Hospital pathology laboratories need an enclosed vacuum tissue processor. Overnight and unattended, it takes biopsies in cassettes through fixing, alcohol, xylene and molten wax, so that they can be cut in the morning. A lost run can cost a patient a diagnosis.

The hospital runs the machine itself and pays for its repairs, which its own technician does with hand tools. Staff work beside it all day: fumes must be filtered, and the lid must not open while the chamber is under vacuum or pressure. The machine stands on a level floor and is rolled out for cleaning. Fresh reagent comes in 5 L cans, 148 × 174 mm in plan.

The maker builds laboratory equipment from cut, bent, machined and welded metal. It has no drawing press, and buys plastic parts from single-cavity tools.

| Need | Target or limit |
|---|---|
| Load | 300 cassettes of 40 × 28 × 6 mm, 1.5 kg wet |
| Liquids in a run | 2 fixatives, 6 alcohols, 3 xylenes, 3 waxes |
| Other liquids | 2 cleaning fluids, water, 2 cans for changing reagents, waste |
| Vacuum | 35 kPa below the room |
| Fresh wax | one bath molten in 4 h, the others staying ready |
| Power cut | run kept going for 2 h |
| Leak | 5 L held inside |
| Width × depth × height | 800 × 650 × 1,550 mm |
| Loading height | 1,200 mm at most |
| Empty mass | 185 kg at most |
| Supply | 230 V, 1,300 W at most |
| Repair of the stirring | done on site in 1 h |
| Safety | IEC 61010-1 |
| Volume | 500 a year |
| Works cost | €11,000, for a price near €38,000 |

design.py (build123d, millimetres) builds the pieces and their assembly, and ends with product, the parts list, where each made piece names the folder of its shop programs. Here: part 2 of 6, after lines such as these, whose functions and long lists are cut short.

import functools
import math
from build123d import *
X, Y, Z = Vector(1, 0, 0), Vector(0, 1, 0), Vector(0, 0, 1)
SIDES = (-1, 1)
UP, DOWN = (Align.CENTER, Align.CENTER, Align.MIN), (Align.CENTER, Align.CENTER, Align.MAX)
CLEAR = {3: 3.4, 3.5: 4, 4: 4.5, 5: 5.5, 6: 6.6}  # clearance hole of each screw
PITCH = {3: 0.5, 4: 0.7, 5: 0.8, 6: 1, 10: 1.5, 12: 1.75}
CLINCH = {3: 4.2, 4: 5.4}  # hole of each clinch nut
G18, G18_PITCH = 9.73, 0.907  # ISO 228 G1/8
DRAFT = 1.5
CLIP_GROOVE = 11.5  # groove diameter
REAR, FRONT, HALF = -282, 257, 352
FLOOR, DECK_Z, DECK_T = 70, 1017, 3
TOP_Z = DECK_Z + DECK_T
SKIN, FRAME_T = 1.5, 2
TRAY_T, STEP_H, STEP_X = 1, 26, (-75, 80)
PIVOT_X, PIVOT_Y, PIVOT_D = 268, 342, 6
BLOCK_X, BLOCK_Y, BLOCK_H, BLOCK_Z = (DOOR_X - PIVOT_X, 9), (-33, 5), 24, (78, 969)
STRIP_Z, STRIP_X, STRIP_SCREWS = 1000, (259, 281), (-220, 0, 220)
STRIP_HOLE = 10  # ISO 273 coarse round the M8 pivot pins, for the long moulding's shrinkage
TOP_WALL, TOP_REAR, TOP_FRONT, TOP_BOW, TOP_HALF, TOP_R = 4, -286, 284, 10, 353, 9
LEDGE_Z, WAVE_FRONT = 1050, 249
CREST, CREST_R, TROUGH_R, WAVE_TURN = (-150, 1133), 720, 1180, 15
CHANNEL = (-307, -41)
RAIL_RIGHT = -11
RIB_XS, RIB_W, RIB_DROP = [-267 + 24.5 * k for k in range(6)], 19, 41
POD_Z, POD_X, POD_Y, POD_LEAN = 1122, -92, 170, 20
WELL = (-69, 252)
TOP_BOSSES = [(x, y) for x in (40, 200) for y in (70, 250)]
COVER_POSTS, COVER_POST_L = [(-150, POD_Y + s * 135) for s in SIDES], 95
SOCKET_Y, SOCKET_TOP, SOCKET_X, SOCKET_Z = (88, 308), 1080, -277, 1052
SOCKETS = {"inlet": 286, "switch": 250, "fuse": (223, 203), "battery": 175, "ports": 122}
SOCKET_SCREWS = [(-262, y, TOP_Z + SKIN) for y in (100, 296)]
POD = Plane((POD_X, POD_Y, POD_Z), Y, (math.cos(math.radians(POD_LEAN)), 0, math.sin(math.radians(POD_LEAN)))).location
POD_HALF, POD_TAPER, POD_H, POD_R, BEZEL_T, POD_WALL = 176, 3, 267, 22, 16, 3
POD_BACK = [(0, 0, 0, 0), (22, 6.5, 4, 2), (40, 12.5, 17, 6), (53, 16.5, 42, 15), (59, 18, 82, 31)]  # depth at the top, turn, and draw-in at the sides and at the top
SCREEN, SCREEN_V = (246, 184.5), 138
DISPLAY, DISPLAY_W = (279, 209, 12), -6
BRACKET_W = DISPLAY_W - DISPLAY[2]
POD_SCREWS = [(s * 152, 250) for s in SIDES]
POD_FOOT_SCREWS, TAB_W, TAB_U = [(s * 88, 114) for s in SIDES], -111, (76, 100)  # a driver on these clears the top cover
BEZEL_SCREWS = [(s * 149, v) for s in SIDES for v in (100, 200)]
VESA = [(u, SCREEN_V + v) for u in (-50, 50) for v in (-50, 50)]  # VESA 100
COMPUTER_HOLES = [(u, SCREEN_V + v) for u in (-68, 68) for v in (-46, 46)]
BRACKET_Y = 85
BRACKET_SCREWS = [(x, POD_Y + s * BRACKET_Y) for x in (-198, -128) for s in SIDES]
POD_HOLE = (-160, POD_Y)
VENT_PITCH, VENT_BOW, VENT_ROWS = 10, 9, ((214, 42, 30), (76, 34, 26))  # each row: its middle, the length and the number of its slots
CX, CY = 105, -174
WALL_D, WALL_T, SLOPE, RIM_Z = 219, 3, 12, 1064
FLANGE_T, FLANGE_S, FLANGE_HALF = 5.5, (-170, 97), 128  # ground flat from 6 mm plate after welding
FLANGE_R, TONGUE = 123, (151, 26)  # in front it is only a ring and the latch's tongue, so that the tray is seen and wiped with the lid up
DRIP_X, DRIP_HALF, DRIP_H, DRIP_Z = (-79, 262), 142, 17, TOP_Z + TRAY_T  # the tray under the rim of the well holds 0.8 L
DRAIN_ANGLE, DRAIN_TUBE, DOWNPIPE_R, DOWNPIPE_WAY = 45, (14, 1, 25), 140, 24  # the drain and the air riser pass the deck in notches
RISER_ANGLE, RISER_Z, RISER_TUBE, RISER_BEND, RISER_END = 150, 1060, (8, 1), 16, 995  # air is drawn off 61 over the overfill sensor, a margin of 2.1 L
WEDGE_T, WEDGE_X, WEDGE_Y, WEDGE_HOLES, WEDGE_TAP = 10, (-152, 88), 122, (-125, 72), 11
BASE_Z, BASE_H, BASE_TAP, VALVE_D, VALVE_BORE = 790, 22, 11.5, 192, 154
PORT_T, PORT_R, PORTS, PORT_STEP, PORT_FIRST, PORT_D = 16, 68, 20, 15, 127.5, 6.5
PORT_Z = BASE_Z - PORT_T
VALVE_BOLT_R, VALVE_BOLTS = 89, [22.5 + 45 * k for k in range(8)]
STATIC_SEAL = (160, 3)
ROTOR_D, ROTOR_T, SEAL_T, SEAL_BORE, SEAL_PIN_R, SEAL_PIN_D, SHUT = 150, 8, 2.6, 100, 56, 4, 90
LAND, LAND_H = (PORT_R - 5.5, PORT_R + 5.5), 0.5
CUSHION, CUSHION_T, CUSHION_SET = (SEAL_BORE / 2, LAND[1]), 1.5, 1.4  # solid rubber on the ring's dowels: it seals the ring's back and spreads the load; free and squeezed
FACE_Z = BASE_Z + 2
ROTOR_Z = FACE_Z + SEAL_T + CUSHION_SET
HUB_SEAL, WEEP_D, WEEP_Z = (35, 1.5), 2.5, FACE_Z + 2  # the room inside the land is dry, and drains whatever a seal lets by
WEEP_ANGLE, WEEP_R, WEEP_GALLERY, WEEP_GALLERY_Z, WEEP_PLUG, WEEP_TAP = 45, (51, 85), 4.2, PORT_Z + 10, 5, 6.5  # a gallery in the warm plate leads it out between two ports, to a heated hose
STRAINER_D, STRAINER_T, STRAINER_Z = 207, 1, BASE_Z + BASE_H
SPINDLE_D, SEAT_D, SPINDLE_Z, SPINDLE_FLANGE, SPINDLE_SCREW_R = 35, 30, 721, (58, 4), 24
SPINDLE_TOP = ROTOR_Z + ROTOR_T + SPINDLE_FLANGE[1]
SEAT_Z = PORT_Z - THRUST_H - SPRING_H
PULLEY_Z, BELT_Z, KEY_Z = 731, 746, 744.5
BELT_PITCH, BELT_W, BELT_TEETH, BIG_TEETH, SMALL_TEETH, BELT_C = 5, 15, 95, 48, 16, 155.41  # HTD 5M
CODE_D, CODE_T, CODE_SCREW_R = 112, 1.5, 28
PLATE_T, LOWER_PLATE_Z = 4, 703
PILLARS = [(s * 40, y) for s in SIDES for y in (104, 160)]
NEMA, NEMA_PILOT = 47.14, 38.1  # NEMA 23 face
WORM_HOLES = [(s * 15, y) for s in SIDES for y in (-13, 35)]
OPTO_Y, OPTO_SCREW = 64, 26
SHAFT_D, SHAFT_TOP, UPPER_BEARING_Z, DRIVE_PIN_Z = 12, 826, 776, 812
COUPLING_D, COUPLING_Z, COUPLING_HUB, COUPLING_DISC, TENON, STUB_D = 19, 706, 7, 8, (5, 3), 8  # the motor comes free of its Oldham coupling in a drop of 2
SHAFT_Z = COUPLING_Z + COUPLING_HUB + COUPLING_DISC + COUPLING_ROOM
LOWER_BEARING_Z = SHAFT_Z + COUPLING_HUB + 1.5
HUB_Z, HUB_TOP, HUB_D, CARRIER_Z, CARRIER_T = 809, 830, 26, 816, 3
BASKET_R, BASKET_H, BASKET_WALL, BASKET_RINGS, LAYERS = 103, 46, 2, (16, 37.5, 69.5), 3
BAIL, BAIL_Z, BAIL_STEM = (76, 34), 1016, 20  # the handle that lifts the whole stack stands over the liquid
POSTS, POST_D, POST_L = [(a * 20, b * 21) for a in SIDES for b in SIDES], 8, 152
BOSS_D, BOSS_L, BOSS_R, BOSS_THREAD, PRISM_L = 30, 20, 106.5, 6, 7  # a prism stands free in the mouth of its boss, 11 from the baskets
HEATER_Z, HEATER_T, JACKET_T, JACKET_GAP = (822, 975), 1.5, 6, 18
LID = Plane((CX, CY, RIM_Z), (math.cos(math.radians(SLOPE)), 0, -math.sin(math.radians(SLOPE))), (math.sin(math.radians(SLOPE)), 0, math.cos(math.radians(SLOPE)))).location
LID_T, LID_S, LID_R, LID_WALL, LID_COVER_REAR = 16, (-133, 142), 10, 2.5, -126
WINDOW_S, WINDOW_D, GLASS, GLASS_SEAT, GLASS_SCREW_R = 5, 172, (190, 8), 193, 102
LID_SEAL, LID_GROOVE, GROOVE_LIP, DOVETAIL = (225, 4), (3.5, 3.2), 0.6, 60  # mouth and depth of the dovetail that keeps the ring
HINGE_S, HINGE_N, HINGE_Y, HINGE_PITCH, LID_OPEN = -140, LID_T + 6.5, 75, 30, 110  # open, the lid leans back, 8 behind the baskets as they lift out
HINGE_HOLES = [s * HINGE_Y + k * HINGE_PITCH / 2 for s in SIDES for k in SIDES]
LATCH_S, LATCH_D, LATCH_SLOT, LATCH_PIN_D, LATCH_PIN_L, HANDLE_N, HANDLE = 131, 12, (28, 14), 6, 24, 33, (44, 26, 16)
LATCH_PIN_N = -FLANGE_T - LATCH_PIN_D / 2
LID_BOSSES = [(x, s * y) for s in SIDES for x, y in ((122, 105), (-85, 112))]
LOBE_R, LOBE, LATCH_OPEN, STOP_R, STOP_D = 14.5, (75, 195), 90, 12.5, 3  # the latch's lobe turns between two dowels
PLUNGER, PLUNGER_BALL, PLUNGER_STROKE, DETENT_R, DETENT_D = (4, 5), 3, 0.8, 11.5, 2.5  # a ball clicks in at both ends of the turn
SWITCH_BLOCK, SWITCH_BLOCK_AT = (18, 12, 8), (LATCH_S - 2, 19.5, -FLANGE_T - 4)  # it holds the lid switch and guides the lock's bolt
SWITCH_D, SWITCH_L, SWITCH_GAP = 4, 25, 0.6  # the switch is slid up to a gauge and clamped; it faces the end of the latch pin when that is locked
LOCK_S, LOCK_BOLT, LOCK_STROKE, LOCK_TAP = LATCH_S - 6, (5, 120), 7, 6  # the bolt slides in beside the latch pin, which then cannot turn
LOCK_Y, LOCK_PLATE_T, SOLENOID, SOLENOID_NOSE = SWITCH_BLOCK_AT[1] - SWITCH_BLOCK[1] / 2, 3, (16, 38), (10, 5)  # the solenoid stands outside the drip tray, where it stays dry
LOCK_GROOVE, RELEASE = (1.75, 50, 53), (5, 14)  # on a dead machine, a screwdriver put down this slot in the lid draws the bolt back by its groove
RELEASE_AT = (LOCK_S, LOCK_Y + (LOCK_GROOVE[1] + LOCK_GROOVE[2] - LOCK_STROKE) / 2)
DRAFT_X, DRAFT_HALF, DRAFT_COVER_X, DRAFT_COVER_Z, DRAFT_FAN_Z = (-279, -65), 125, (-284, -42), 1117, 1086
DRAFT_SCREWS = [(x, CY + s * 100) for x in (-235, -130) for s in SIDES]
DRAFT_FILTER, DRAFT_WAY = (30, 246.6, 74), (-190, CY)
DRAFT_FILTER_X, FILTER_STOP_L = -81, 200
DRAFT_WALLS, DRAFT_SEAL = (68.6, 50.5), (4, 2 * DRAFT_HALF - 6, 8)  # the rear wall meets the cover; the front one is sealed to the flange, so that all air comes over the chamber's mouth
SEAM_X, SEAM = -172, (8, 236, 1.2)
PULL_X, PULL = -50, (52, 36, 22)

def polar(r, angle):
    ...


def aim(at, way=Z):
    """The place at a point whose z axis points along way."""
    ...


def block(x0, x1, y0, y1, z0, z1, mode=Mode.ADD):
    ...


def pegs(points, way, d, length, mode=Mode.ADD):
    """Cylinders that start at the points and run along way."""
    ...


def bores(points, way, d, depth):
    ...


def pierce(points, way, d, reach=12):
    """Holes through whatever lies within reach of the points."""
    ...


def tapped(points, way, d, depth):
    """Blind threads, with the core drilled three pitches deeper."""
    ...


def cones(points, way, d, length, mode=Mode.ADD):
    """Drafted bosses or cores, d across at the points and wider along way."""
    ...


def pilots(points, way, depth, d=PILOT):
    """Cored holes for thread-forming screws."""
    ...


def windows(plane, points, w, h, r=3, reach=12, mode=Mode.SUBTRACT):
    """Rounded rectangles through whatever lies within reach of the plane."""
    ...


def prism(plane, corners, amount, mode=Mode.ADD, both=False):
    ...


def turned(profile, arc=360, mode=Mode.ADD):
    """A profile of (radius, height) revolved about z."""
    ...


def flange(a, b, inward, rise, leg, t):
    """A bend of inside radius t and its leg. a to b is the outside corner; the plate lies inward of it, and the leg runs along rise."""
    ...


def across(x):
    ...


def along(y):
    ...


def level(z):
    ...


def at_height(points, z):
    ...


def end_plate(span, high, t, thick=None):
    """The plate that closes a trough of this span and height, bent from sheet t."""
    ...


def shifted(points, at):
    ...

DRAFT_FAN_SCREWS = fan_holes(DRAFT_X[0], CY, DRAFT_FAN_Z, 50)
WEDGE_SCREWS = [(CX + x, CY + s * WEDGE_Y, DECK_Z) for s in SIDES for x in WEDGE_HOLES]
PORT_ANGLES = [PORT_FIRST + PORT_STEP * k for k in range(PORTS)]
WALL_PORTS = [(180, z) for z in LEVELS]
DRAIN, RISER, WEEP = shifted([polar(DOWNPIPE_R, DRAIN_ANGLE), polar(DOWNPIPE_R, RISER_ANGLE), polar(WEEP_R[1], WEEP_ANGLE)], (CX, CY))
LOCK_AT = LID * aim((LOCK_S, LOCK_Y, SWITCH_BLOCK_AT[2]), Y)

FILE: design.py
LOWER_PIN = [(0, -9.5), (2, -9.5), (2.5, -9), (2.5, -2), (1.9, -2), (1.9, 0), (4.5, 0), (4.5, BLOCK_Z[0] - FLOOR), (PIVOT_D / 2, BLOCK_Z[0] - FLOOR), (PIVOT_D / 2, 17), (PIVOT_D / 2 - 1, 18), (0, 18)]
PIN_SHOULDER, PIN_TOP = BLOCK_Z[1] + BLOCK_H + 0.5 - TOP_Z, 9
UPPER_PIN = [(0, -46), (PIVOT_D / 2 - 1, -46), (PIVOT_D / 2, -45), (PIVOT_D / 2, PIN_SHOULDER), (3.6, PIN_SHOULDER), (4, PIN_SHOULDER + 0.4), (4, PIN_TOP), (0, PIN_TOP)]


def make_lower_pivot_pin():
    with BuildPart() as pin:
        turned(LOWER_PIN)
        pierce([(0, 0, 3)], X, 2.5)  # for a pin key
    return pin.part


def make_upper_pivot_pin():
    with BuildPart() as pin:
        turned(UPPER_PIN)
        block(-7, 7, -0.75, 0.75, PIN_TOP - 2, PIN_TOP, Mode.SUBTRACT)
    return pin.part


@functools.cache
def strip_form(inset):
    with BuildPart() as form:
        with BuildSketch(level(DECK_Z)):
            with Locations((sum(STRIP_X) / 2, 0)):
                RectangleRounded(STRIP_X[1] - STRIP_X[0] - 2 * inset, 2 * (HALF - inset), 3.5 - inset)
        extrude(amount=STRIP_Z + inset - DECK_Z, taper=1)
    return form.part


def make_trim_strip():
    bosses = [(sum(STRIP_X) / 2, y, DECK_Z) for y in STRIP_SCREWS]
    with BuildPart() as strip:
        add(strip_form(0))
        add(strip_form(2.5), mode=Mode.SUBTRACT)
        cones(bosses, -Z, 7, 16)
        pilots(bosses, -Z, 14.5)
        pierce([(PIVOT_X, s * PIVOT_Y, STRIP_Z) for s in SIDES], Z, STRIP_HOLE)
    return strip.part


# Top cover

def wave_height(x):
    return CREST[1] - CREST_R + math.sqrt(CREST_R ** 2 - (x - CREST[0]) ** 2)


def under_wave(plane, inset, reach):
    """All that lies inset or more under the wave: a convex arc that turns into a concave one."""
    def on(centre, r, angle):
        return centre[0] + r * math.sin(math.radians(angle)), centre[1] + r * math.cos(math.radians(angle))

    crest = (CREST[0], CREST[1] - CREST_R)
    trough = on(crest, CREST_R + TROUGH_R, WAVE_TURN)
    rear, top, turn = (on(crest, CREST_R - inset, a) for a in (-13, 0, WAVE_TURN))
    low, front = (on(trough, -TROUGH_R - inset, a) for a in (8, 1))
    with BuildSketch(plane) as sketch:
        with BuildLine():
            ThreePointArc(rear, top, turn)
            ThreePointArc(turn, low, front)
            Polyline(front, (front[0], 950), (rear[0], 950), rear)
        make_face()
    extrude(sketch.sketch, amount=reach, both=True, mode=Mode.INTERSECT)


def drafted(x0, x1, y0, y1, z, height, inset, r, taper=DRAFT):
    with BuildSketch(level(z)) as plan:
        with Locations(((x0 + x1) / 2, (y0 + y1) / 2)):
            RectangleRounded(x1 - x0 - 2 * inset, y1 - y0 - 2 * inset, r - inset)
    extrude(plan.sketch, amount=height, taper=taper)


def crown(part):
    """The edges round the faces of a drafted body that look up."""
    faces = [f for f in part.faces() if f.normal_at().Z > 0.2]
    edges = [e for f in faces for e in f.edges()]
    return [e for e in edges if sum(e.is_same(other) for other in edges) == 1]


def wave_rail(y0, y1, inset):
    with BuildPart() as rail:
        drafted(TOP_REAR, WAVE_FRONT, y0, y1, TOP_Z, 116, inset, TOP_R)
        under_wave(Plane.XZ, inset, 400)
        if not inset:
            fillet(crown(rail.part), 3)
    return rail.part


def pod_base(inset):
    foot = (POD_X + 30 * math.tan(math.radians(POD_LEAN)), POD_Z - 30)
    with BuildPart() as base:
        drafted(TOP_REAR, -20, CHANNEL[1] + 2, TOP_HALF, TOP_Z, 110, inset, TOP_R)
        with BuildSketch(Plane.XZ) as side:
            with BuildLine():
                Polyline(foot, (POD_X, POD_Z), (-320, POD_Z), (-320, 990), (-38, 990), (-41, 1068), (-60, 1072))
                RadiusArc((-60, 1072), foot, 28)
            make_face()
            if inset:
                offset(amount=-inset, kind=Kind.INTERSECTION)
        extrude(amount=400, both=True, mode=Mode.INTERSECT)
        with BuildSketch(Plane((-55, POD_Y, 1079), Y, Z)):  # the pen tray
            SlotOverall(280 + 2 * inset, 26 + 2 * inset)
            split(bisect_by=Plane.XZ)
        revolve(axis=Axis((-55, 0, 1079), Y), mode=Mode.SUBTRACT)
    return base.part


@functools.cache
def top_form(inset):
    """The outside of the top cover, or the room inset inside it."""
    lean, x0, x1, y = math.tan(math.radians(DRAFT)), TOP_REAR + inset, TOP_FRONT - inset, TOP_HALF - inset
    with BuildPart() as form:
        with BuildSketch(level(TOP_Z)) as plan:
            with BuildLine():
                Polyline((x1, y), (x0, y), (x0, -y), (x1, -y))
                ThreePointArc((x1, -y), (x1 + TOP_BOW, 0), (x1, y))
            make_face()
            fillet(plan.vertices(), TOP_R - inset)
        extrude(amount=LEDGE_Z - inset - TOP_Z, taper=DRAFT)
        if not inset:
            fillet(form.faces().sort_by(Axis.Z)[-1].edges(), 2)
        add([wave_rail(-TOP_HALF, CHANNEL[0], inset), wave_rail(CHANNEL[1], RAIL_RIGHT, inset), pod_base(inset)])
        with BuildSketch(along(RAIL_RIGHT - 12)):  # the arch beside the pod
            with Locations((-90, 935)):
                Circle(165 - inset)
            with Locations((-100, TOP_Z)):
                Rectangle(200, 100, align=(Align.MIN, Align.MIN), mode=Mode.INTERSECT)
        arch = extrude(amount=inset - 16, mode=Mode.PRIVATE)
        with BuildPart(mode=Mode.PRIVATE) as cheek:
            drafted(-120, 120, CHANNEL[1], RAIL_RIGHT + 4, TOP_Z, 100, inset, TOP_R)
            add(arch, mode=Mode.INTERSECT)
        add(cheek.part)
        with BuildPart(mode=Mode.PRIVATE) as below:
            block(TOP_REAR, 0, -400, 400, TOP_Z - 10, CREST[1])
            under_wave(Plane.XZ, RIB_DROP + inset, 500)
        with BuildPart(mode=Mode.PRIVATE) as ribs:
            with BuildSketch(level(TOP_Z)):
                with Locations(*[(x, s * (y - 2)) for x in RIB_XS for s in SIDES]):
                    Rectangle(RIB_W + 2 - 1.5 * inset, 9)
            extrude(amount=80, taper=DRAFT)
            add(below.part, mode=Mode.INTERSECT)
        with BuildPart(mode=Mode.PRIVATE) as flutes:
            for s in SIDES:
                pegs([(x, s * (TOP_HALF + 20), TOP_Z) for x in RIB_XS], Vector(0, -s * lean, 1), 2 * (22 + inset), 130)
            add(below.part, mode=Mode.SUBTRACT)
        add(ribs.part)
        add(flutes.part, mode=Mode.SUBTRACT)
    return form.part


def socket_notch():
    with BuildPart(mode=Mode.PRIVATE) as notch:
        prism(across(TOP_REAR), [(SOCKET_Y[0] - 1, TOP_Z), (SOCKET_Y[0] + 1, SOCKET_TOP), (SOCKET_Y[1] - 1, SOCKET_TOP), (SOCKET_Y[1] + 1, TOP_Z)], 7, both=True)
    return notch.part


def make_top_cover():
    under = LEDGE_Z - TOP_WALL / 2
    with BuildPart() as cover:
        add(top_form(0))
        add(top_form(TOP_WALL), mode=Mode.SUBTRACT)
        windows(level(LEDGE_Z), [(sum(WELL) / 2, CY)], WELL[1] - WELL[0], CHANNEL[1] - CHANNEL[0] - 3, 6, TOP_WALL + 1)
        add(socket_notch(), mode=Mode.SUBTRACT)
        cones(at_height(TOP_BOSSES, TOP_Z), Z, 8, under - TOP_Z)
        pilots(at_height(TOP_BOSSES, TOP_Z), Z, LEDGE_Z - TOP_WALL - TOP_Z, 4.5)
        cones(at_height(DRAFT_SCREWS, TOP_Z), Z, 10, under - TOP_Z)
        pilots(at_height(DRAFT_SCREWS, TOP_Z), Z, LEDGE_Z - TOP_Z, CLEAR[5])
        cones(at_height(COVER_POSTS, TOP_Z + COVER_POST_L), Z, 10, 5)
        pierce(at_height(COVER_POSTS, POD_Z), Z, CLEAR[5], 8)
        cones(at_height(BRACKET_SCREWS, POD_Z - 16), Z, 8, 14)
        pilots(at_height(BRACKET_SCREWS, POD_Z - 16), Z, 16)
        windows(level(POD_Z), [POD_HOLE], 50, 130, 12)
        pierce([(*DRAFT_WAY, LEDGE_Z)], Z, 12)
    return cover.part


def make_socket_panel():
    t, face = SKIN, across(SOCKET_X)
    with BuildPart() as panel:
        block(SOCKET_X, SOCKET_X + t, SOCKET_Y[0] - 4, SOCKET_Y[1] + 4, TOP_Z + 2 * t, SOCKET_TOP + 5)
        flange((SOCKET_X, SOCKET_Y[0] - 4, TOP_Z), (SOCKET_X, SOCKET_Y[1] + 4, TOP_Z), Z, X, 24, t)
        windows(face, [(SOCKETS["inlet"], SOCKET_Z)], 32.5, 25, 2, 3)  # IEC 60320 C20
        windows(face, [(SOCKETS["switch"], SOCKET_Z)], 22.2, 30.2, 0.5, 3)
        windows(face, [(SOCKETS["ports"], SOCKET_Z)], 56.2, 22.2, 1, 3)
        pierce([(SOCKET_X, y, SOCKET_Z) for y in SOCKETS["fuse"]], X, 12.7, 3)
        pierce([(SOCKET_X, SOCKETS["battery"], SOCKET_Z)], X, 20.2, 3)
        pierce(SOCKET_SCREWS, Z, CLEAR[4], 3)
    return panel.part


# Screen pod

def pod_outline(plane, side, top, r):
    half = POD_HALF - side
    with BuildSketch(plane) as sketch:
        with BuildLine():
            Polyline(*[(s * (half - v * math.tan(math.radians(POD_TAPER))), v) for s, v in ((1, -40), (1, POD_H - top), (-1, POD_H - top), (-1, -40))], close=True)
        make_face()
        fillet(sketch.vertices().group_by(Axis.Y)[-1], r)
    return sketch.sketch


def below_pod():
    """What lies under the top of the pod's base."""
    return POD.inverse() * Pos(POD_X, POD_Y, POD_Z - 200) * Solid.make_box(900, 900, 200, Plane((-450, -450, 0)))


@functools.cache
def bezel_form(inset):
    with BuildPart() as form:
        loft([pod_outline(level(w), inset + lean, inset + lean, POD_R - inset - lean) for w, lean in ((-BEZEL_T, 0), (-inset, 0.8))], ruled=True)
        if not inset:
            fillet(form.faces().sort_by(Axis.Z)[-1].edges(), 4)
    return form.part


def screen_funnel(grow, top):
    with BuildPart(mode=Mode.PRIVATE) as funnel:
        with BuildSketch(level(DISPLAY_W)):
            with Locations((0, SCREEN_V)):
                RectangleRounded(SCREEN[0] + 2 * grow, SCREEN[1] + 2 * grow, 2 + grow)
        extrude(amount=top - DISPLAY_W, taper=-30)
    return funnel.part


def make_bezel():
    with BuildPart() as bezel:
        add(bezel_form(0))
        add(bezel_form(POD_WALL), mode=Mode.SUBTRACT)
        add(below_pod(), mode=Mode.SUBTRACT)
        add(screen_funnel(POD_WALL, -1))
        add(screen_funnel(0, 0), mode=Mode.SUBTRACT)
        for points, w in ((POD_SCREWS, -BEZEL_T), (BEZEL_SCREWS, BRACKET_W)):
            cones(at_height(points, w), Z, 7.5, -w - 2)
            pilots(at_height(points, w), Z, -w - POD_WALL)
    return bezel.part


@functools.cache
def pod_form(inset):
    """The back of the pod: the bezel's outline, drawn in as it swings round to the upright."""
    sections = []
    for k, (depth, turn, side, top) in enumerate(POD_BACK):
        share = k / (len(POD_BACK) - 1)
        plane = Plane(Pos(0, POD_H, -BEZEL_T - depth + inset * share ** 1.5) * Rot(turn, 0, 0) * Pos(0, -POD_H, 0))
        sections.append(pod_outline(plane, side + inset * (1 - 0.75 * share ** 2), top + inset * (1 - 0.5 * share ** 2), POD_R - inset + 40 * math.sqrt(share)))
    with BuildPart() as form:
        loft(sections)
    return form.part


def vent_places():
    """Each row rises toward its ends."""
    return [(u * VENT_PITCH, v + VENT_BOW * (2 * u / count) ** 2, h) for v, h, count in VENT_ROWS for u in (k - (count - 1) / 2 for k in range(count))]


def make_pod_back():
    wells = at_height(POD_SCREWS, -BEZEL_T) + at_height(POD_FOOT_SCREWS, TAB_W)
    with BuildPart() as room:
        add(pod_form(POD_WALL))
        cones(wells, -Z, 13, 150, Mode.SUBTRACT)
    with BuildPart() as shell:
        add(pod_form(0))
        add(room.part, mode=Mode.SUBTRACT)
        add(below_pod(), mode=Mode.SUBTRACT)
        cones([(u, v, w - POD_WALL) for u, v, w in wells], -Z, 8.5, 150, Mode.SUBTRACT)
        pierce(wells[:2], Z, CLEAR[3.5], 4)
        pierce(wells[2:], Z, CLEAR[4], 4)
        with BuildSketch(level(-40)):
            for u, v, h in vent_places():
                with Locations((u, v)):
                    Rectangle(3.5, h)
        extrude(amount=-140, mode=Mode.SUBTRACT)
    return shell.part


def make_screen_bracket():
    t, lean = FRAME_T, math.radians(POD_LEAN)
    v0 = -BRACKET_W * math.tan(lean)
    back = 2 * t / math.tan(math.pi / 4 - lean / 2)
    rearward, heel = Vector(0, math.sin(lean), -math.cos(lean)), Vector(0, -TAB_W * math.tan(lean), TAB_W)
    foot = (BRACKET_W - TAB_W) / math.cos(lean) - 2 * t * math.tan(math.pi / 4 - lean / 2)
    with BuildPart() as bracket:
        prism(level(BRACKET_W), [(-100, v0 + back), (100, v0 + back), (100, 40), (157, 88), (157, 212), (-157, 212), (-157, 88), (-100, 40)], -t)
        flange((-100, v0, BRACKET_W), (100, v0, BRACKET_W), Y, rearward, foot, t)
        for s in SIDES:  # the tabs that take the pod's lower screws
            flange(heel + X * s * TAB_U[0], heel + X * s * TAB_U[1], -rearward, Y, 84, t)
        pierce(at_height(POD_FOOT_SCREWS, TAB_W), Z, CLINCH[4], 3)
        pierce(at_height(BEZEL_SCREWS, BRACKET_W), Z, CLEAR[3.5] + 0.2, 3)
        pierce(at_height(VESA, BRACKET_W), Z, CLEAR[4], 3)
        pierce(at_height(COMPUTER_HOLES, BRACKET_W), Z, CLINCH[3], 3)
        windows(level(BRACKET_W), [(0, 55)], 60, 22, 6, 3)
        windows(level(BRACKET_W), [(s * BRACKET_Y, 53) for s in SIDES], 12, 40, 6, 3)  # for the driver
        with Locations(POD.inverse()):
            pierce(at_height(BRACKET_SCREWS, POD_Z), Z, CLEAR[3.5] + 0.2, 3)
            with Locations((*POD_HOLE, POD_Z)):
                Box(44, 120, 6, mode=Mode.SUBTRACT)
    return bracket.part


# Downdraft unit

def make_downdraft_box():
    t, (x0, x1), h = SKIN, DRAFT_X, DRAFT_HALF
    with BuildPart() as box:
        block(x0 + 2 * t, x1 - 2 * t, CY - h + 2 * t, CY + h - 2 * t, LEDGE_Z, LEDGE_Z + t)
        for s in SIDES:
            flange((x0 + 2 * t, CY + s * h, LEDGE_Z), (x1 - 2 * t, CY + s * h, LEDGE_Z), -s * Y, Z, 85, t)
        under_wave(Plane.XZ, LID_WALL, 400)
        for x, inward, high in zip(DRAFT_X, (X, -X), DRAFT_WALLS):
            flange((x, CY - h + 2 * t, LEDGE_Z), (x, CY + h - 2 * t, LEDGE_Z), inward, Z, high, t)
        block(x0, x0 + t, CY - h, CY + h, LEDGE_Z + 4 * t, LEDGE_Z + DRAFT_WALLS[0])  # the rear corners are lapped shut
        for s in SIDES:
            block(x0 + t + 0.2, x0 + 2 * t, CY + s * h, CY + s * (h - t), LEDGE_Z + 4 * t, LEDGE_Z + DRAFT_WALLS[0])
        for k in range(-3, 4):  # the fan's grille
            windows(across(x0), [(CY + 7.5 * k, DRAFT_FAN_Z)], 5, (54, 52, 46, 32)[abs(k)], 2.5, 3)
        pierce(DRAFT_FAN_SCREWS, X, CLEAR[4], 2)
        pierce(at_height(DRAFT_SCREWS, LEDGE_Z), Z, CLEAR[4], 3)
        pierce([(*DRAFT_WAY, LEDGE_Z)], Z, 40)
    return box.part


def make_downdraft_seal():
    return make_box(*DRAFT_SEAL)


def pull_seat():
    """The flat on the downdraft cover that takes its finger pull."""
    middle = PULL_X - PULL[0] / 2
    tilt = math.degrees(math.asin((middle - CREST[0]) / CREST_R))
    return Pos(middle, CY, wave_height(middle)) * Rot(0, tilt, 0) * Pos(PULL[0] / 2, 0, -0.8)


@functools.cache
def downdraft_form(inset):
    with BuildPart() as form:
        drafted(*DRAFT_COVER_X, CY - 130, CY + 130, DRAFT_COVER_Z, 18, inset, 4)
        under_wave(Plane.XZ, inset, 400)
        if not inset:
            fillet(crown(form.part), 1.5)
    return form.part


def leaf_notches():
    """The front edge of the downdraft cover clears the lid's hinges."""
    with BuildPart(mode=Mode.PRIVATE) as notches:
        for s in SIDES:
            prism(across(DRAFT_COVER_X[1]), [(CY + s * HINGE_Y + y, DRAFT_COVER_Z + z) for y, z in ((-27, 0), (-26.5, 3), (26.5, 3), (27, 0))], 4, both=True)
    return notches.part


def make_downdraft_cover():
    rear, bed = DRAFT_X[0] + SKIN + 0.5, DRAFT_FILTER_X - DRAFT_FILTER[0] + 4
    with BuildPart() as ribs:  # two locate it inside the box's rear wall, and one closes the gap over the filter
        for s in SIDES:
            drafted(rear, rear + 1.2, CY + s * 80 - 40, CY + s * 80 + 40, DRAFT_COVER_Z - 4, 12, 0, 0.5, -1)
        drafted(bed, bed + 1.2, CY - DRAFT_HALF + 2, CY + DRAFT_HALF - 2, LEDGE_Z + SKIN + DRAFT_FILTER[2] + 0.1, 8, 0, 0.5, -1)
        under_wave(Plane.XZ, LID_WALL / 2, 400)
    with BuildPart() as cover:
        add(downdraft_form(0))
        add(downdraft_form(LID_WALL), mode=Mode.SUBTRACT)
        add(ribs.part)
        add(leaf_notches(), mode=Mode.SUBTRACT)
        windows(level(wave_height(SEAM_X)), [(SEAM_X, CY)], *SEAM[:2], 4, SEAM[2])
        with BuildSketch(Plane(pull_seat())):
            Ellipse(PULL[0] + 0.3, PULL[1] + 0.3)
            Rectangle(200, 200, align=(Align.MIN, Align.CENTER), mode=Mode.SUBTRACT)
        extrude(amount=3, mode=Mode.SUBTRACT)
    return cover.part


@functools.cache
def dome_form(size, inset):
    """Half an ellipsoid of these half axes, with a small flat crown."""
    a, b, h = (v - inset for v in size)
    with BuildPart() as form:
        for angle in (5, 25, 45, 65, 80):
            r, z = polar(1, angle)
            with BuildSketch(level(h * (z - polar(1, 5)[1]) / (polar(1, 80)[1] - polar(1, 5)[1]))):
                Ellipse(a * r, b * r)
        loft()
    return form.part


def pull_mouth():
    with BuildPart(mode=Mode.PRIVATE) as mouth:
        prism(Plane.XZ, [(-0.2, 0), (-3, 30), (60, 30), (60, 0)], 50, both=True)
    return mouth.part


def make_finger_pull():
    with BuildPart() as pull:
        add(dome_form(PULL, 0))
        add([dome_form(PULL, 3), pull_mouth()], mode=Mode.SUBTRACT)
    return pull.part


# Chamber

UNDER_FLANGE = RIM_Z - FLANGE_T / math.cos(math.radians(SLOPE))
BASE_PROFILE = [(VALVE_BORE / 2 + 1, BASE_Z), (VALVE_D / 2, BASE_Z), (WALL_D / 2, BASE_Z + 14), (WALL_D / 2, BASE_Z + BASE_H), (WALL_D / 2 - WALL_T - 0.2, BASE_Z + BASE_H),
                (WALL_D / 2 - WALL_T - 0.2, BASE_Z + BASE_H + 2), (104, BASE_Z + BASE_H + 2), (104, STRAINER_Z), (99, STRAINER_Z), (VALVE_BORE / 2, BASE_Z + 14), (VALVE_BORE / 2, BASE_Z + 1)]


def wall_port(angle, z):
    """The place of a boss in the chamber wall: on the inner face, pointing outward."""
    return aim((*polar(BOSS_R, angle), z), Vector(*polar(1, angle)))


def make_chamber_wall():
    with BuildPart() as wall:
        turned([(WALL_D / 2 - WALL_T, BASE_Z + BASE_H), (WALL_D / 2, BASE_Z + BASE_H), (WALL_D / 2, 1100), (WALL_D / 2 - WALL_T, 1100)])
        split(bisect_by=Plane((0, 0, UNDER_FLANGE), z_dir=Plane(LID).z_dir), keep=Keep.BOTTOM)
        for angle, z in WALL_PORTS:
            pierce([(*polar(BOSS_R, angle), z)], Vector(*polar(1, angle)), BOSS_D, 6)
        pierce([(*polar(BOSS_R, RISER_ANGLE), RISER_Z)], Vector(*polar(1, RISER_ANGLE)), RISER_TUBE[0] + 0.1, 6)
    return wall.part


def make_chamber_base():
    with BuildPart() as base:
        turned(BASE_PROFILE)
        tapped([(*polar(VALVE_BOLT_R, a), BASE_Z) for a in VALVE_BOLTS], Z, 5, BASE_TAP)
    return base.part


def make_chamber_flange(stock=0):
    with BuildPart() as plate:
        with BuildSketch(level(stock)) as outline:
            with Locations((sum(FLANGE_S) / 2, 0)):
                Rectangle(FLANGE_S[1] - FLANGE_S[0], 2 * FLANGE_HALF)
            Circle(FLANGE_R)
            Rectangle(TONGUE[0], 2 * TONGUE[1], align=(Align.MIN, Align.CENTER))
            fillet(outline.vertices(), LID_R)
        extrude(amount=-FLANGE_T - stock)
        windows(Plane.XY, [(1, 0)], 218, 213, 107)
        windows(Plane.XY, [(LATCH_S + 1, 0)], *LATCH_SLOT, 8)  # the pin swings forward as it rises
        pierce([(HINGE_S - HINGE_PITCH / 2, y, 0) for y in HINGE_HOLES], Z, 5)
        pierce([(LATCH_S, SWITCH_BLOCK_AT[1], 0)], Z, 3)  # the lid switch's set screw is reached from above, with the lid up
    return plate.part


def make_switch_block():
    s, _, n = SWITCH_BLOCK_AT
    with BuildPart() as holder:
        Box(*SWITCH_BLOCK)
        pierce([(LATCH_S - s, 0, LATCH_PIN_N - n)], Y, SWITCH_D + 0.1)
        pierce([(LOCK_S - s, 0, 0)], Y, LOCK_BOLT[0] + 0.2)
        bores([(LATCH_S - s, 0, LATCH_PIN_N - n)], Z, CLEAR[3], SWITCH_BLOCK[2])
    return holder.part


LOCK_PROFILE = [(0, 0), (LOCK_BOLT[0] / 2 - 0.5, 0), (LOCK_BOLT[0] / 2, 0.5), (LOCK_BOLT[0] / 2, LOCK_BOLT[1]), (0, LOCK_BOLT[1])]


def make_lock_bolt():
    with BuildPart() as bolt:
        turned(LOCK_PROFILE)
        tapped([(0, 0, LOCK_BOLT[1])], -Z, 3, LOCK_TAP + 1)
        clip_groove(*LOCK_GROOVE)  # for the release
    return bolt.part


def make_lock_plate():  # the drip tray's right end, which carries the solenoid
    with BuildPart() as plate:
        add(end_plate(DRIP_X, DRIP_H, TRAY_T, LOCK_PLATE_T))
        pierce([(LOCK_AT.position.X, 0, LOCK_AT.position.Z - TOP_Z)], Y, SOLENOID_NOSE[0])
    return plate.part


def make_air_riser():
    d, wall = RISER_TUBE
    with BuildPart() as riser:
        with BuildLine(Plane.XZ):
            FilletPolyline((BOSS_R, RISER_Z), (DOWNPIPE_R, RISER_Z), (DOWNPIPE_R, RISER_END), radius=RISER_BEND)
        with BuildSketch(Plane((BOSS_R, 0, RISER_Z), z_dir=X)):
            Circle(d / 2)
            Circle(d / 2 - wall, mode=Mode.SUBTRACT)
        sweep()
    return riser.part

def make_drip_tray():  # welded tight to the chamber, it catches all that runs off the flange or through the latch slot
    t, (x0, x1), y0, y1 = TRAY_T, DRIP_X, CY - DRIP_HALF, CY + DRIP_HALF
    with BuildPart() as tray:
        block(x0 + 2 * t, x1 - 2 * t, y0, y1, TOP_Z, DRIP_Z)
        for x, inward in ((x0, X), (x1, -X)):
            flange((x, y0, TOP_Z), (x, y1, TOP_Z), inward, Z, DRIP_H, t)
        pierce([(CX, CY, TOP_Z)], Z, WALL_D + 0.2)
        pierce([(*DRAIN, TOP_Z)], Z, DRAIN_TUBE[0] + 0.1)
        pierce([(*RISER, TOP_Z)], Z, RISER_TUBE[0] + 0.1)
        pierce(WEDGE_SCREWS, Z, CLEAR[6])
    return tray.part


def make_drip_tray_end():
    return end_plate(DRIP_X, DRIP_H, TRAY_T)


def make_drain_spigot():
    d, wall, length = DRAIN_TUBE
    with BuildPart() as spigot:
        Cylinder(d / 2, length, align=UP)
        Cylinder(d / 2 - wall, length, align=UP, mode=Mode.SUBTRACT)
    return spigot.part


def make_strainer():  # it lifts out once the baskets are out
    with BuildPart() as strainer:
        with BuildSketch():
            Circle(STRAINER_D / 2)
            Circle(HUB_D / 2 + 1.5, mode=Mode.SUBTRACT)
            for r, count in ((34, 24), (60, 36), (86, 48)):
                with PolarLocations(r, count):
                    Rectangle(20, 1.2, mode=Mode.SUBTRACT)
        extrude(amount=STRAINER_T)
    return strainer.part


def make_chamber_wedge():
    with BuildPart() as wedge:
        prism(Plane.XZ, [*((x, DRIP_Z) for x in WEDGE_X), *((x, UNDER_FLANGE - x * math.tan(math.radians(SLOPE))) for x in WEDGE_X[::-1])], WEDGE_T / 2, both=True)
        tapped([(x, 0, DRIP_Z) for x in WEDGE_HOLES], Z, 6, WEDGE_TAP)
    return wedge.part


BOSS_PROFILE = [(BOSS_D / 2 - 1.5, 0), (BOSS_D / 2 - 0.55, 0), (BOSS_D / 2 - 0.05, 0.5), (BOSS_D / 2 - 0.05, BOSS_L - 0.5), (BOSS_D / 2 - 0.55, BOSS_L), (6, BOSS_L),
                (6, BOSS_L - BOSS_THREAD), (8.5, BOSS_L - BOSS_THREAD)]  # the mouth is a cone that drains


def make_wall_boss():
    with BuildPart() as boss:
        turned(BOSS_PROFILE)
    return boss.part


def wrap(r, t, z=HEATER_Z):
    """A band round the chamber, open at the rear for the level sensors."""
    with BuildPart() as band:
        with BuildSketch(Plane.XZ.rotated((0, 0, JACKET_GAP / 2 - 180))):
            with Locations((r, z[0])):
                Rectangle(t, z[1] - z[0], align=(Align.MIN, Align.MIN))
        revolve(axis=Axis.Z, revolution_arc=360 - JACKET_GAP)
    return band.part


def make_chamber_heater():
    return wrap(WALL_D / 2, HEATER_T)


def make_valve_heater():
    return wrap(VALVE_D / 2, HEATER_T, (PORT_Z + 1, BASE_Z - 1))


def make_chamber_jacket():
    return wrap(WALL_D / 2 + HEATER_T, JACKET_T)


# Selector valve

GROOVE = (sum(STATIC_SEAL) / 2 - 2, sum(STATIC_SEAL) / 2 + 2, 2.4)
PORT_PROFILE = [(19.5, PORT_Z + 0.5), (20, PORT_Z), (VALVE_D / 2 - 0.5, PORT_Z), (VALVE_D / 2, PORT_Z + 0.5), (VALVE_D / 2, BASE_Z), (VALVE_BORE / 2 - 0.05, BASE_Z),
                (VALVE_BORE / 2 - 0.05, FACE_Z - 0.5), (VALVE_BORE / 2 - 0.55, FACE_Z), (24, FACE_Z), (23.5, FACE_Z - 0.5), (23.5, FACE_Z - 7.5), (19.5, FACE_Z - 7.5)]


def make_port_plate():
    ports, outlet = [(*polar(PORT_R, a), PORT_Z) for a in PORT_ANGLES], (*polar(WEEP_R[1], WEEP_ANGLE), PORT_Z)
    mouth, inward = (*polar(VALVE_D / 2, WEEP_ANGLE), WEEP_GALLERY_Z), Vector(*polar(-1, WEEP_ANGLE))
    with BuildPart() as plate:
        turned(PORT_PROFILE)
        turned([(GROOVE[0], BASE_Z), (GROOVE[1], BASE_Z), (GROOVE[1], BASE_Z - GROOVE[2]), (GROOVE[0], BASE_Z - GROOVE[2])], mode=Mode.SUBTRACT)
        bores(ports, Z, PORT_D, 20)
        bores([*ports, outlet], Z, 8.8, 10.5)
        bores([*ports, outlet], Z, G18, 8)
        bores([(*polar(VALVE_BOLT_R, a), PORT_Z) for a in VALVE_BOLTS], Z, CLEAR[5], PORT_T)
        bores([mouth], inward, WEEP_GALLERY, VALVE_D / 2 - WEEP_R[0] + 3)
        bores([mouth], inward, 5, WEEP_TAP)
        bores([(*polar(WEEP_R[0], WEEP_ANGLE), FACE_Z)], -Z, WEEP_GALLERY - 0.2, FACE_Z - WEEP_GALLERY_Z)
    return plate.part


SEAL_PINS = [polar(SEAL_PIN_R, 45 + 90 * k) for k in range(4)]
SPINDLE_SCREWS = [polar(SPINDLE_SCREW_R, 45 + 90 * k) for k in range(4)]
HUB_GROOVE = (SPINDLE_D / 2 + 1.15, ROTOR_T - 2.1)
ROTOR_PROFILE = [(SPINDLE_D / 2 + 0.02, 0), (ROTOR_D / 2, 0), (ROTOR_D / 2, ROTOR_T - 1), (ROTOR_D / 2 - 1, ROTOR_T), (HUB_GROOVE[0] + 0.4, ROTOR_T), (HUB_GROOVE[0], ROTOR_T - 0.4), HUB_GROOVE,
                 (SPINDLE_D / 2 + 0.02, HUB_GROOVE[1])]
ROTOR_PORT, ROTOR_TAP, ROTOR_DRILL = 8, 5.2, 6.5  # no hole but the port goes through the rotor


def port_notch(width):
    """The port is open to the rim, so that the gap round the rotor drains through it."""
    with Locations(Rot(0, 0, SHUT)):
        bores([(PORT_R, 0, 0)], Z, width, ROTOR_T)
        block(PORT_R, ROTOR_D, -width / 2, width / 2, 0, ROTOR_T, Mode.SUBTRACT)


def make_port_seal():
    with BuildPart() as ring:
        turned([(SEAL_BORE / 2, LAND_H), (LAND[0], LAND_H), (LAND[0], 0), (LAND[1], 0), (LAND[1], SEAL_T), (SEAL_BORE / 2, SEAL_T)])
        port_notch(PORT_D)
        pierce(at_height(SEAL_PINS, 0), Z, SEAL_PIN_D + 0.1)
    return ring.part


def make_port_cushion():
    with BuildPart() as cushion:
        turned([(CUSHION[0], 0), (CUSHION[1], 0), (CUSHION[1], CUSHION_T), (CUSHION[0], CUSHION_T)])
        port_notch(ROTOR_PORT)
        pierce(at_height(SEAL_PINS, 0), Z, SEAL_PIN_D)
    return cushion.part


def make_rotor():
    with BuildPart() as rotor:
        turned(ROTOR_PROFILE)
        port_notch(ROTOR_PORT)
        for points, way, d, core in ((at_height(SEAL_PINS, 0), Z, SEAL_PIN_D, SEAL_PIN_D - 0.2), (at_height(SPINDLE_SCREWS, ROTOR_T), -Z, 4, 4 - PITCH[4])):
            bores(points, way, d, ROTOR_TAP)
            bores(points, way, core, ROTOR_DRILL)
    return rotor.part


SPINDLE_OUTSIDE = [(SEAT_D / 2 - 1, SPINDLE_Z), (SEAT_D / 2, SPINDLE_Z + 1), (SEAT_D / 2, SEAT_Z), (SPINDLE_D / 2 - 0.8, SEAT_Z), (SPINDLE_D / 2, SEAT_Z + 2), (SPINDLE_D / 2, ROTOR_Z + ROTOR_T),
                   (SPINDLE_FLANGE[0] / 2, ROTOR_Z + ROTOR_T), (SPINDLE_FLANGE[0] / 2, SPINDLE_TOP)]
SPINDLE_UPPER_BORE = [(14.5, SPINDLE_TOP), (13.995, SPINDLE_TOP - 0.5), (13.995, UPPER_BEARING_Z), (12, UPPER_BEARING_Z), (12, UPPER_BEARING_Z - 1), (9, UPPER_BEARING_Z - 1)]
SPINDLE_LOWER_BORE = [(COUPLING_D / 2 + 2, SPINDLE_Z), (COUPLING_D / 2 + 2, LOWER_BEARING_Z - 1), (10.495, LOWER_BEARING_Z), (10.495, LOWER_BEARING_Z + 5), (9, LOWER_BEARING_Z + 5)]  # both seats are M7
THREAD_RELIEF = (SEAT_D / 2 - 1.2, PULLEY_Z + 0.5, PULLEY_Z + 3.5)
KEY, KEY_H, KEYWAYS = (8, 18), 7, (4, 3.3)  # DIN 6885 for a 30 mm shaft: the grooves in shaft and hub


def make_spindle():
    r, z0, z1 = THREAD_RELIEF
    with BuildPart() as spindle:
        turned([*SPINDLE_OUTSIDE, *SPINDLE_UPPER_BORE, *SPINDLE_LOWER_BORE[::-1]])
        turned([(r, z0), (20, z0), (20, z1), (r, z1)], mode=Mode.SUBTRACT)
        windows(across(SEAT_D / 2), [(0, KEY_Z)], *KEY, KEY[0] / 2, KEYWAYS[0])
        pierce([(0, 0, WEEP_Z)], Y, WEEP_D, SPINDLE_D)
        pierce(at_height(SPINDLE_SCREWS, SPINDLE_TOP), Z, CLEAR[4])
    return spindle.part


def make_code_disc():
    with BuildPart() as disc:
        with BuildSketch():
            Circle(CODE_D / 2)
            Circle(23.5, mode=Mode.SUBTRACT)
            with PolarLocations(51, 360 // PORT_STEP, PORT_STEP / 2):
                SlotOverall(6, 2, mode=Mode.SUBTRACT)
            with Locations(polar(45, SHUT)):
                Circle(1.5, mode=Mode.SUBTRACT)  # home
            with PolarLocations(CODE_SCREW_R, 2, 90):
                Circle(CLEAR[3] / 2, mode=Mode.SUBTRACT)
        extrude(amount=CODE_T)
    return disc.part


PLATE_BOLTS = [polar(VALVE_BOLT_R, a) for a in VALVE_BOLTS[1:3]]
NEMA_HOLES = [(a * NEMA / 2, BELT_C + b * NEMA / 2) for a in SIDES for b in SIDES]


def make_selector_plate():
    with BuildPart() as plate:
        windows(level(PLATE_T / 2), [(0, 132)], 98, 118, 6, PLATE_T / 2, Mode.ADD)
        windows(Plane.XY, [(0, BELT_C)], NEMA_PILOT + 0.4, NEMA_PILOT + 4.4, 20)  # slots to tension the belt
        windows(Plane.XY, NEMA_HOLES, CLEAR[5], CLEAR[5] + 4, 3)
        pierce(at_height(PLATE_BOLTS + PILLARS, 0), Z, CLEAR[5])
    return plate.part


def make_motor_plate():
    with BuildPart() as plate:
        with BuildSketch() as outline:
            with BuildLine():
                Polyline((-24, -22), (24, -22), (49, 96), (49, 170), (-49, 170), (-49, 96), close=True)
            make_face()
            fillet(outline.vertices(), 6)
        extrude(amount=PLATE_T)
        pierce([(0, 0, 0)], Z, COUPLING_D + 3)
        pierce(at_height(WORM_HOLES, 0), Z, CLEAR[4])
        pierce(at_height(PILLARS, 0), Z, CLEAR[5])
        pierce([(s * OPTO_SCREW, OPTO_Y, 0) for s in SIDES], Z, 4.2)
    return plate.part


PILLAR_L, PILLAR_TAP = PORT_Z - 2 * PLATE_T - LOWER_PLATE_Z, 10
PILLAR_PROFILE = [(0, 0), (4.5, 0), (5, 0.5), (5, PILLAR_L - 0.5), (4.5, PILLAR_L), (0, PILLAR_L)]


def make_pillar():
    with BuildPart() as pillar:
        turned(PILLAR_PROFILE)
        tapped([(0, 0, 0)], Z, 5, PILLAR_TAP)
        tapped([(0, 0, PILLAR_L)], -Z, 5, PILLAR_TAP)
    return pillar.part


# Basket drive

COLLAR_Z, STUB_FLAT = SHAFT_Z + COUPLING_HUB, 3
SHAFT_PROFILE = [(0, SHAFT_Z), (STUB_D / 2 - 0.5, SHAFT_Z), (STUB_D / 2 - 0.01, SHAFT_Z + 0.5), (STUB_D / 2 - 0.01, COLLAR_Z), (7.2, COLLAR_Z), (7.2, LOWER_BEARING_Z), (SHAFT_D / 2, LOWER_BEARING_Z),
                 (SHAFT_D / 2, SHAFT_TOP - 3), (SHAFT_D / 2 - 1.5, SHAFT_TOP), (0, SHAFT_TOP)]
CLIP_SEAT = (CLIP_GROOVE / 2, UPPER_BEARING_Z + 8, UPPER_BEARING_Z + 9.1)


def clip_groove(r, z0, z1):
    turned([(r, z0), (r + 1, z0), (r + 1, z1), (r, z1)], mode=Mode.SUBTRACT)


def make_basket_shaft():
    with BuildPart() as shaft:
        turned(SHAFT_PROFILE)
        clip_groove(*CLIP_SEAT)
        block(STUB_FLAT, STUB_D, -STUB_D, STUB_D, SHAFT_Z, COLLAR_Z - 0.5, Mode.SUBTRACT)
        pierce([(0, 0, DRIVE_PIN_Z)], X, 3)
    return shaft.part


HUB_BORE, HUB_HOLE = SHAFT_D + 0.1, 5.5  # the hub drops onto the shaft and its pin, and lifts off with the baskets
HUB_PROFILE = [(HUB_BORE / 2 + 1, HUB_Z), (HUB_D / 2 + 1, HUB_Z), (HUB_D / 2 + 1, CARRIER_Z), (HUB_D / 2 - 1, CARRIER_Z), (HUB_D / 2 - 1, HUB_TOP - 1), (HUB_D / 2 - 2, HUB_TOP),
               (HUB_HOLE / 2, HUB_TOP), (HUB_HOLE / 2, SHAFT_TOP), (HUB_BORE / 2, SHAFT_TOP), (HUB_BORE / 2, HUB_Z + 1)]
HUB_SLOT = (3.2, DRIVE_PIN_Z + 2)


def make_carrier_hub():
    with BuildPart() as hub:
        turned(HUB_PROFILE)
        block(-20, 20, -HUB_SLOT[0] / 2, HUB_SLOT[0] / 2, HUB_Z, HUB_SLOT[1], Mode.SUBTRACT)
    return hub.part


def make_carrier_handle():
    with BuildPart() as handle:
        with BuildSketch(Plane.XZ) as outline:
            with Locations((0, HUB_TOP)):
                Rectangle(BAIL_STEM, BAIL_Z + 1 - HUB_TOP, align=(Align.CENTER, Align.MIN))
                Rectangle(4.4, 3, align=(Align.CENTER, Align.MAX))  # the tenon in the hub
            with Locations((0, BAIL_Z + BAIL[1] / 2)):
                RectangleRounded(*BAIL, 14)
                RectangleRounded(BAIL[0] - 12, BAIL[1] - 12, 8, mode=Mode.SUBTRACT)
        extrude(amount=CARRIER_T / 2, both=True)
    return handle.part


def sieve(t, centre, post, rings):
    with BuildPart() as disc:
        with BuildSketch():
            Circle(BASKET_R - 2)
            Circle(centre / 2, mode=Mode.SUBTRACT)
            with Locations(*POSTS):
                Circle(post / 2, mode=Mode.SUBTRACT)
            for r, count, d in rings:
                with PolarLocations(r, count):
                    Circle(d / 2, mode=Mode.SUBTRACT)
        extrude(amount=t)
    return disc.part


def make_carrier_disc():
    return sieve(CARRIER_T, HUB_D - 1.8, POST_D + 0.2, ((57, 10, 26), (86, 18, 20)))


def make_basket_cover():
    with BuildPart() as cover:
        add(sieve(SKIN, 24, POST_D + 1, ((50, 14, 12), (69, 20, 12), (88, 26, 12))))
        windows(Plane.XY, [(0, 0)], BAIL[0] + 4, CARRIER_T + 2)  # it goes on over the handle
    return cover.part


def make_carrier_post():
    with BuildPart() as post:
        Cylinder(POST_D / 2, POST_L, align=UP)
        chamfer(post.edges().filter_by(GeomType.CIRCLE), 1)
    return post.part


BASKET_LEAN = BASKET_H * math.tan(math.radians(0.7))


@functools.cache
def basket_form(inset):
    """Half a drum with a hollow for the hub."""
    r0, r1 = BASKET_RINGS[0] - 1 + inset, BASKET_R - inset
    with BuildPart() as form:
        turned([(r0 + BASKET_LEAN, inset), (r1 - BASKET_LEAN, inset), (r1, BASKET_H), (r0, BASKET_H)], 180)
        prism(Plane.YZ, [(-1, 0), (0.5 + inset + BASKET_LEAN, 0), (0.5 + inset, BASKET_H), (-1, BASKET_H)], BASKET_R, Mode.SUBTRACT, both=True)
    return form.part


def basket_notches():
    """The slots that let the liquid through the rim."""
    with BuildPart(mode=Mode.PRIVATE) as notches:
        for a in range(15, 180, 15):
            prism(Plane(Rot(0, 0, a) * across(BASKET_R - 1).location), [(-2, 10), (2, 10), (2.6, BASKET_H), (-2.6, BASKET_H)], 3, both=True)
    return notches.part


def make_basket():
    with BuildPart() as room:
        add(basket_form(BASKET_WALL))
        for r in BASKET_RINGS[1:]:  # two lanes, 29.9 wide at the floor, for cassettes of 28 to 28.5
            turned([(r - 1.05, 0), (r + 1.05, 0), (r + 0.5, BASKET_H), (r - 0.5, BASKET_H)], 180, Mode.SUBTRACT)
    with BuildPart() as basket:
        add(basket_form(0))
        add(room.part, mode=Mode.SUBTRACT)
        pierce([(*p, 0) for p in POSTS if p[1] > 0], Z, POST_D + 0.8, 3)
        for r, count in ((BASKET_RINGS[1] + 16, 8), (BASKET_RINGS[2] + 16, 12)):
            pierce([(*polar(r, 180 * (k + 0.5) / count), 0) for k in range(count)], Z, 16, 3)
        add(basket_notches(), mode=Mode.SUBTRACT)
    return basket.part


# Lid

GLASS_SCREWS = [(WINDOW_S + x, y) for x, y in (polar(GLASS_SCREW_R, 30 + 60 * k) for k in range(6))]
GASKET_T, GASKET_SET = 2, 1.4  # free and squeezed
GLASS_N, GLASS_TAP, GASKET, HINGE_BAR = LID_T - GLASS[1] - 2 * GASKET_SET, 7.5, (WINDOW_D + 2, GLASS_SEAT - 0.4), (20, 50)
SEAL_R, GROOVE_FLOOR = sum(LID_SEAL) / 2, LID_GROOVE[0] + 2 * (LID_GROOVE[1] - GROOVE_LIP) / math.tan(math.radians(DOVETAIL))
ENTRY_D, CLIP_RECESS, STOP_DEEP, PLUNGER_N = 6.5, (19, 1.5), 6, LID_T + 0.4
ENTRY = polar(SEAL_R + (ENTRY_D - LID_GROOVE[0]) / 2 + 0.1, 90)  # where the dovetail cutter goes in, and a pick under the ring
STOP_TURN = math.degrees(math.asin(STOP_D / 2 / STOP_R))
LATCH_STOPS = shifted([polar(STOP_R, a) for a in (LOBE[0] - STOP_TURN, LOBE[1] + LATCH_OPEN + STOP_TURN)], (LATCH_S, 0))


def make_lid_frame():
    with BuildPart() as frame:
        windows(level(LID_T / 2), [(sum(LID_S) / 2, 0)], LID_S[1] - LID_S[0], 2 * FLANGE_HALF + 2, LID_R, LID_T / 2, Mode.ADD)
        bores([(WINDOW_S, 0, 0)], Z, WINDOW_D, LID_T)
        bores([(WINDOW_S, 0, GLASS_N)], Z, GLASS_SEAT, LID_T)
        flank = [(LID_GROOVE[0], 0), (LID_GROOVE[0], GROOVE_LIP), (GROOVE_FLOOR, LID_GROOVE[1])]
        turned([(SEAL_R + s * w / 2, z) for s in SIDES for w, z in flank[::s]], mode=Mode.SUBTRACT)
        bores([(*ENTRY, 0)], Z, ENTRY_D, LID_GROOVE[1])
        tapped(at_height(GLASS_SCREWS, LID_T), -Z, 4, GLASS_TAP)
        bores([(HINGE_S + HINGE_PITCH / 2, y, 0) for y in HINGE_HOLES], Z, 5, LID_T)
        bores([(LATCH_S, 0, 0)], Z, LATCH_D, LID_T)
        windows(level(LID_T / 2), [RELEASE_AT], *RELEASE)
        bores(at_height(LID_BOSSES, 0), Z, CLEAR[3.5], LID_T)
        bores(at_height(LID_BOSSES, 0), Z, 8, LID_T - 5)
        bores([(LATCH_S, 0, 0)], Z, *CLIP_RECESS)
        bores(at_height(LATCH_STOPS, LID_T), -Z, STOP_D, STOP_DEEP)
        bores(at_height(LATCH_STOPS, LID_T), -Z, STOP_D - 0.2, STOP_DEEP + 1)
        bores([(LATCH_S - DETENT_R, 0, PLUNGER_N)], -Z, *PLUNGER)
        bores([(LATCH_S - DETENT_R, 0, PLUNGER_N)], -Z, PLUNGER[0] - 0.2, PLUNGER[1] + 1)
    return frame.part


def make_glass_gasket():
    with BuildPart() as gasket:
        with BuildSketch():
            Circle(GASKET[1] / 2)
            Circle(GASKET[0] / 2, mode=Mode.SUBTRACT)
        extrude(amount=GASKET_T)
    return gasket.part


def make_glass_ring():
    with BuildPart() as ring:
        turned([(WINDOW_D / 2 + 1, 0), (GLASS_SCREW_R + 6, 0), (GLASS_SCREW_R + 6, FRAME_T), (WINDOW_D / 2 + 1, FRAME_T)])
        pierce([(x - WINDOW_S, y, 0) for x, y in GLASS_SCREWS], Z, CLEAR[4])
    return ring.part


@functools.cache
def lid_form(inset):
    cabinet = Plane(LID.inverse() * Pos(0, CY, 0) * Plane.XZ.location)
    with BuildPart() as form:
        drafted(LID_COVER_REAR, 170, -130, 130, LID_T, 26, inset, 5)
        under_wave(cabinet, inset, 200)
        prism(cabinet, [(WAVE_FRONT + 1 - inset, 1000), (320, 1000), (320, 1100), (WAVE_FRONT + 1 - inset, 1100)], 200, Mode.SUBTRACT, both=True)
        bores([(60, 0, 28.6 + 340)], X, 2 * (340 + inset), 120)  # the scoop under the handle
    return form.part


def hinge_notches():
    with BuildPart(mode=Mode.PRIVATE) as notches:
        for s in SIDES:
            prism(across(LID_COVER_REAR), [(s * HINGE_Y + y, n) for y, n in ((-27, LID_T), (-26.5, LID_T + 7), (26.5, LID_T + 7), (27, LID_T))], 4, both=True)
    return notches.part


def make_lid_cover():
    with BuildPart() as bosses:
        cones(at_height(LID_BOSSES, LID_T), Z, 7, 25)
        pilots(at_height(LID_BOSSES, LID_T), Z, 25)
    with BuildPart() as room:
        add(lid_form(LID_WALL))
        cones([(WINDOW_S, 0, 20)], Z, WINDOW_D + 5, 25, Mode.SUBTRACT)
        add(bosses.part, mode=Mode.SUBTRACT)
    with BuildPart() as cover:
        add(lid_form(0))
        add(room.part, mode=Mode.SUBTRACT)
        cones([(WINDOW_S, 0, 19)], Z, WINDOW_D, 30, Mode.SUBTRACT)
        bores([(LATCH_S, 0, 22)], Z, 9, 20)
        windows(level(2 * LID_T), [RELEASE_AT], *RELEASE)
        add(hinge_notches(), mode=Mode.SUBTRACT)
    return cover.part


def make_hinge_bar():  # one under each hinge: the downdraft draws between them
    with BuildPart() as bar:
        Box(*HINGE_BAR, LID_T, align=UP)
        bores([(0, s * HINGE_PITCH / 2, 0) for s in SIDES], Z, CLEAR[5], LID_T)
    return bar.part


LATCH_TOP, LATCH_FLAT, LATCH_END, SHIM = HANDLE_N + 9, 3, -14, (12, 18, 0.5)
LATCH_PROFILE = [(0, LATCH_END), (LATCH_D / 2 - 1, LATCH_END), (LATCH_D / 2 - 0.03, LATCH_END + 1), (LATCH_D / 2 - 0.03, LID_T + SHIM[2]), (LOBE_R, LID_T + SHIM[2]), (LOBE_R, LID_T + 4),
                 (4, LID_T + 4), (4, LATCH_TOP - 0.5), (3.5, LATCH_TOP), (0, LATCH_TOP)]
LATCH_PIN = [(r, s * (LATCH_PIN_L / 2 - back)) for s in SIDES for r, back in ((LATCH_PIN_D / 2, 3), (1.7, 0), (0, 0))[::s]]
KNURL = (0.08, 8)  # its swell and length
LATCH_CLIP, LOBE_FILLET = (CLIP_GROOVE / 2, 0.2, 1.3), 3
DETENTS = [polar(DETENT_R, 180 - a) for a in (0, LATCH_OPEN)]
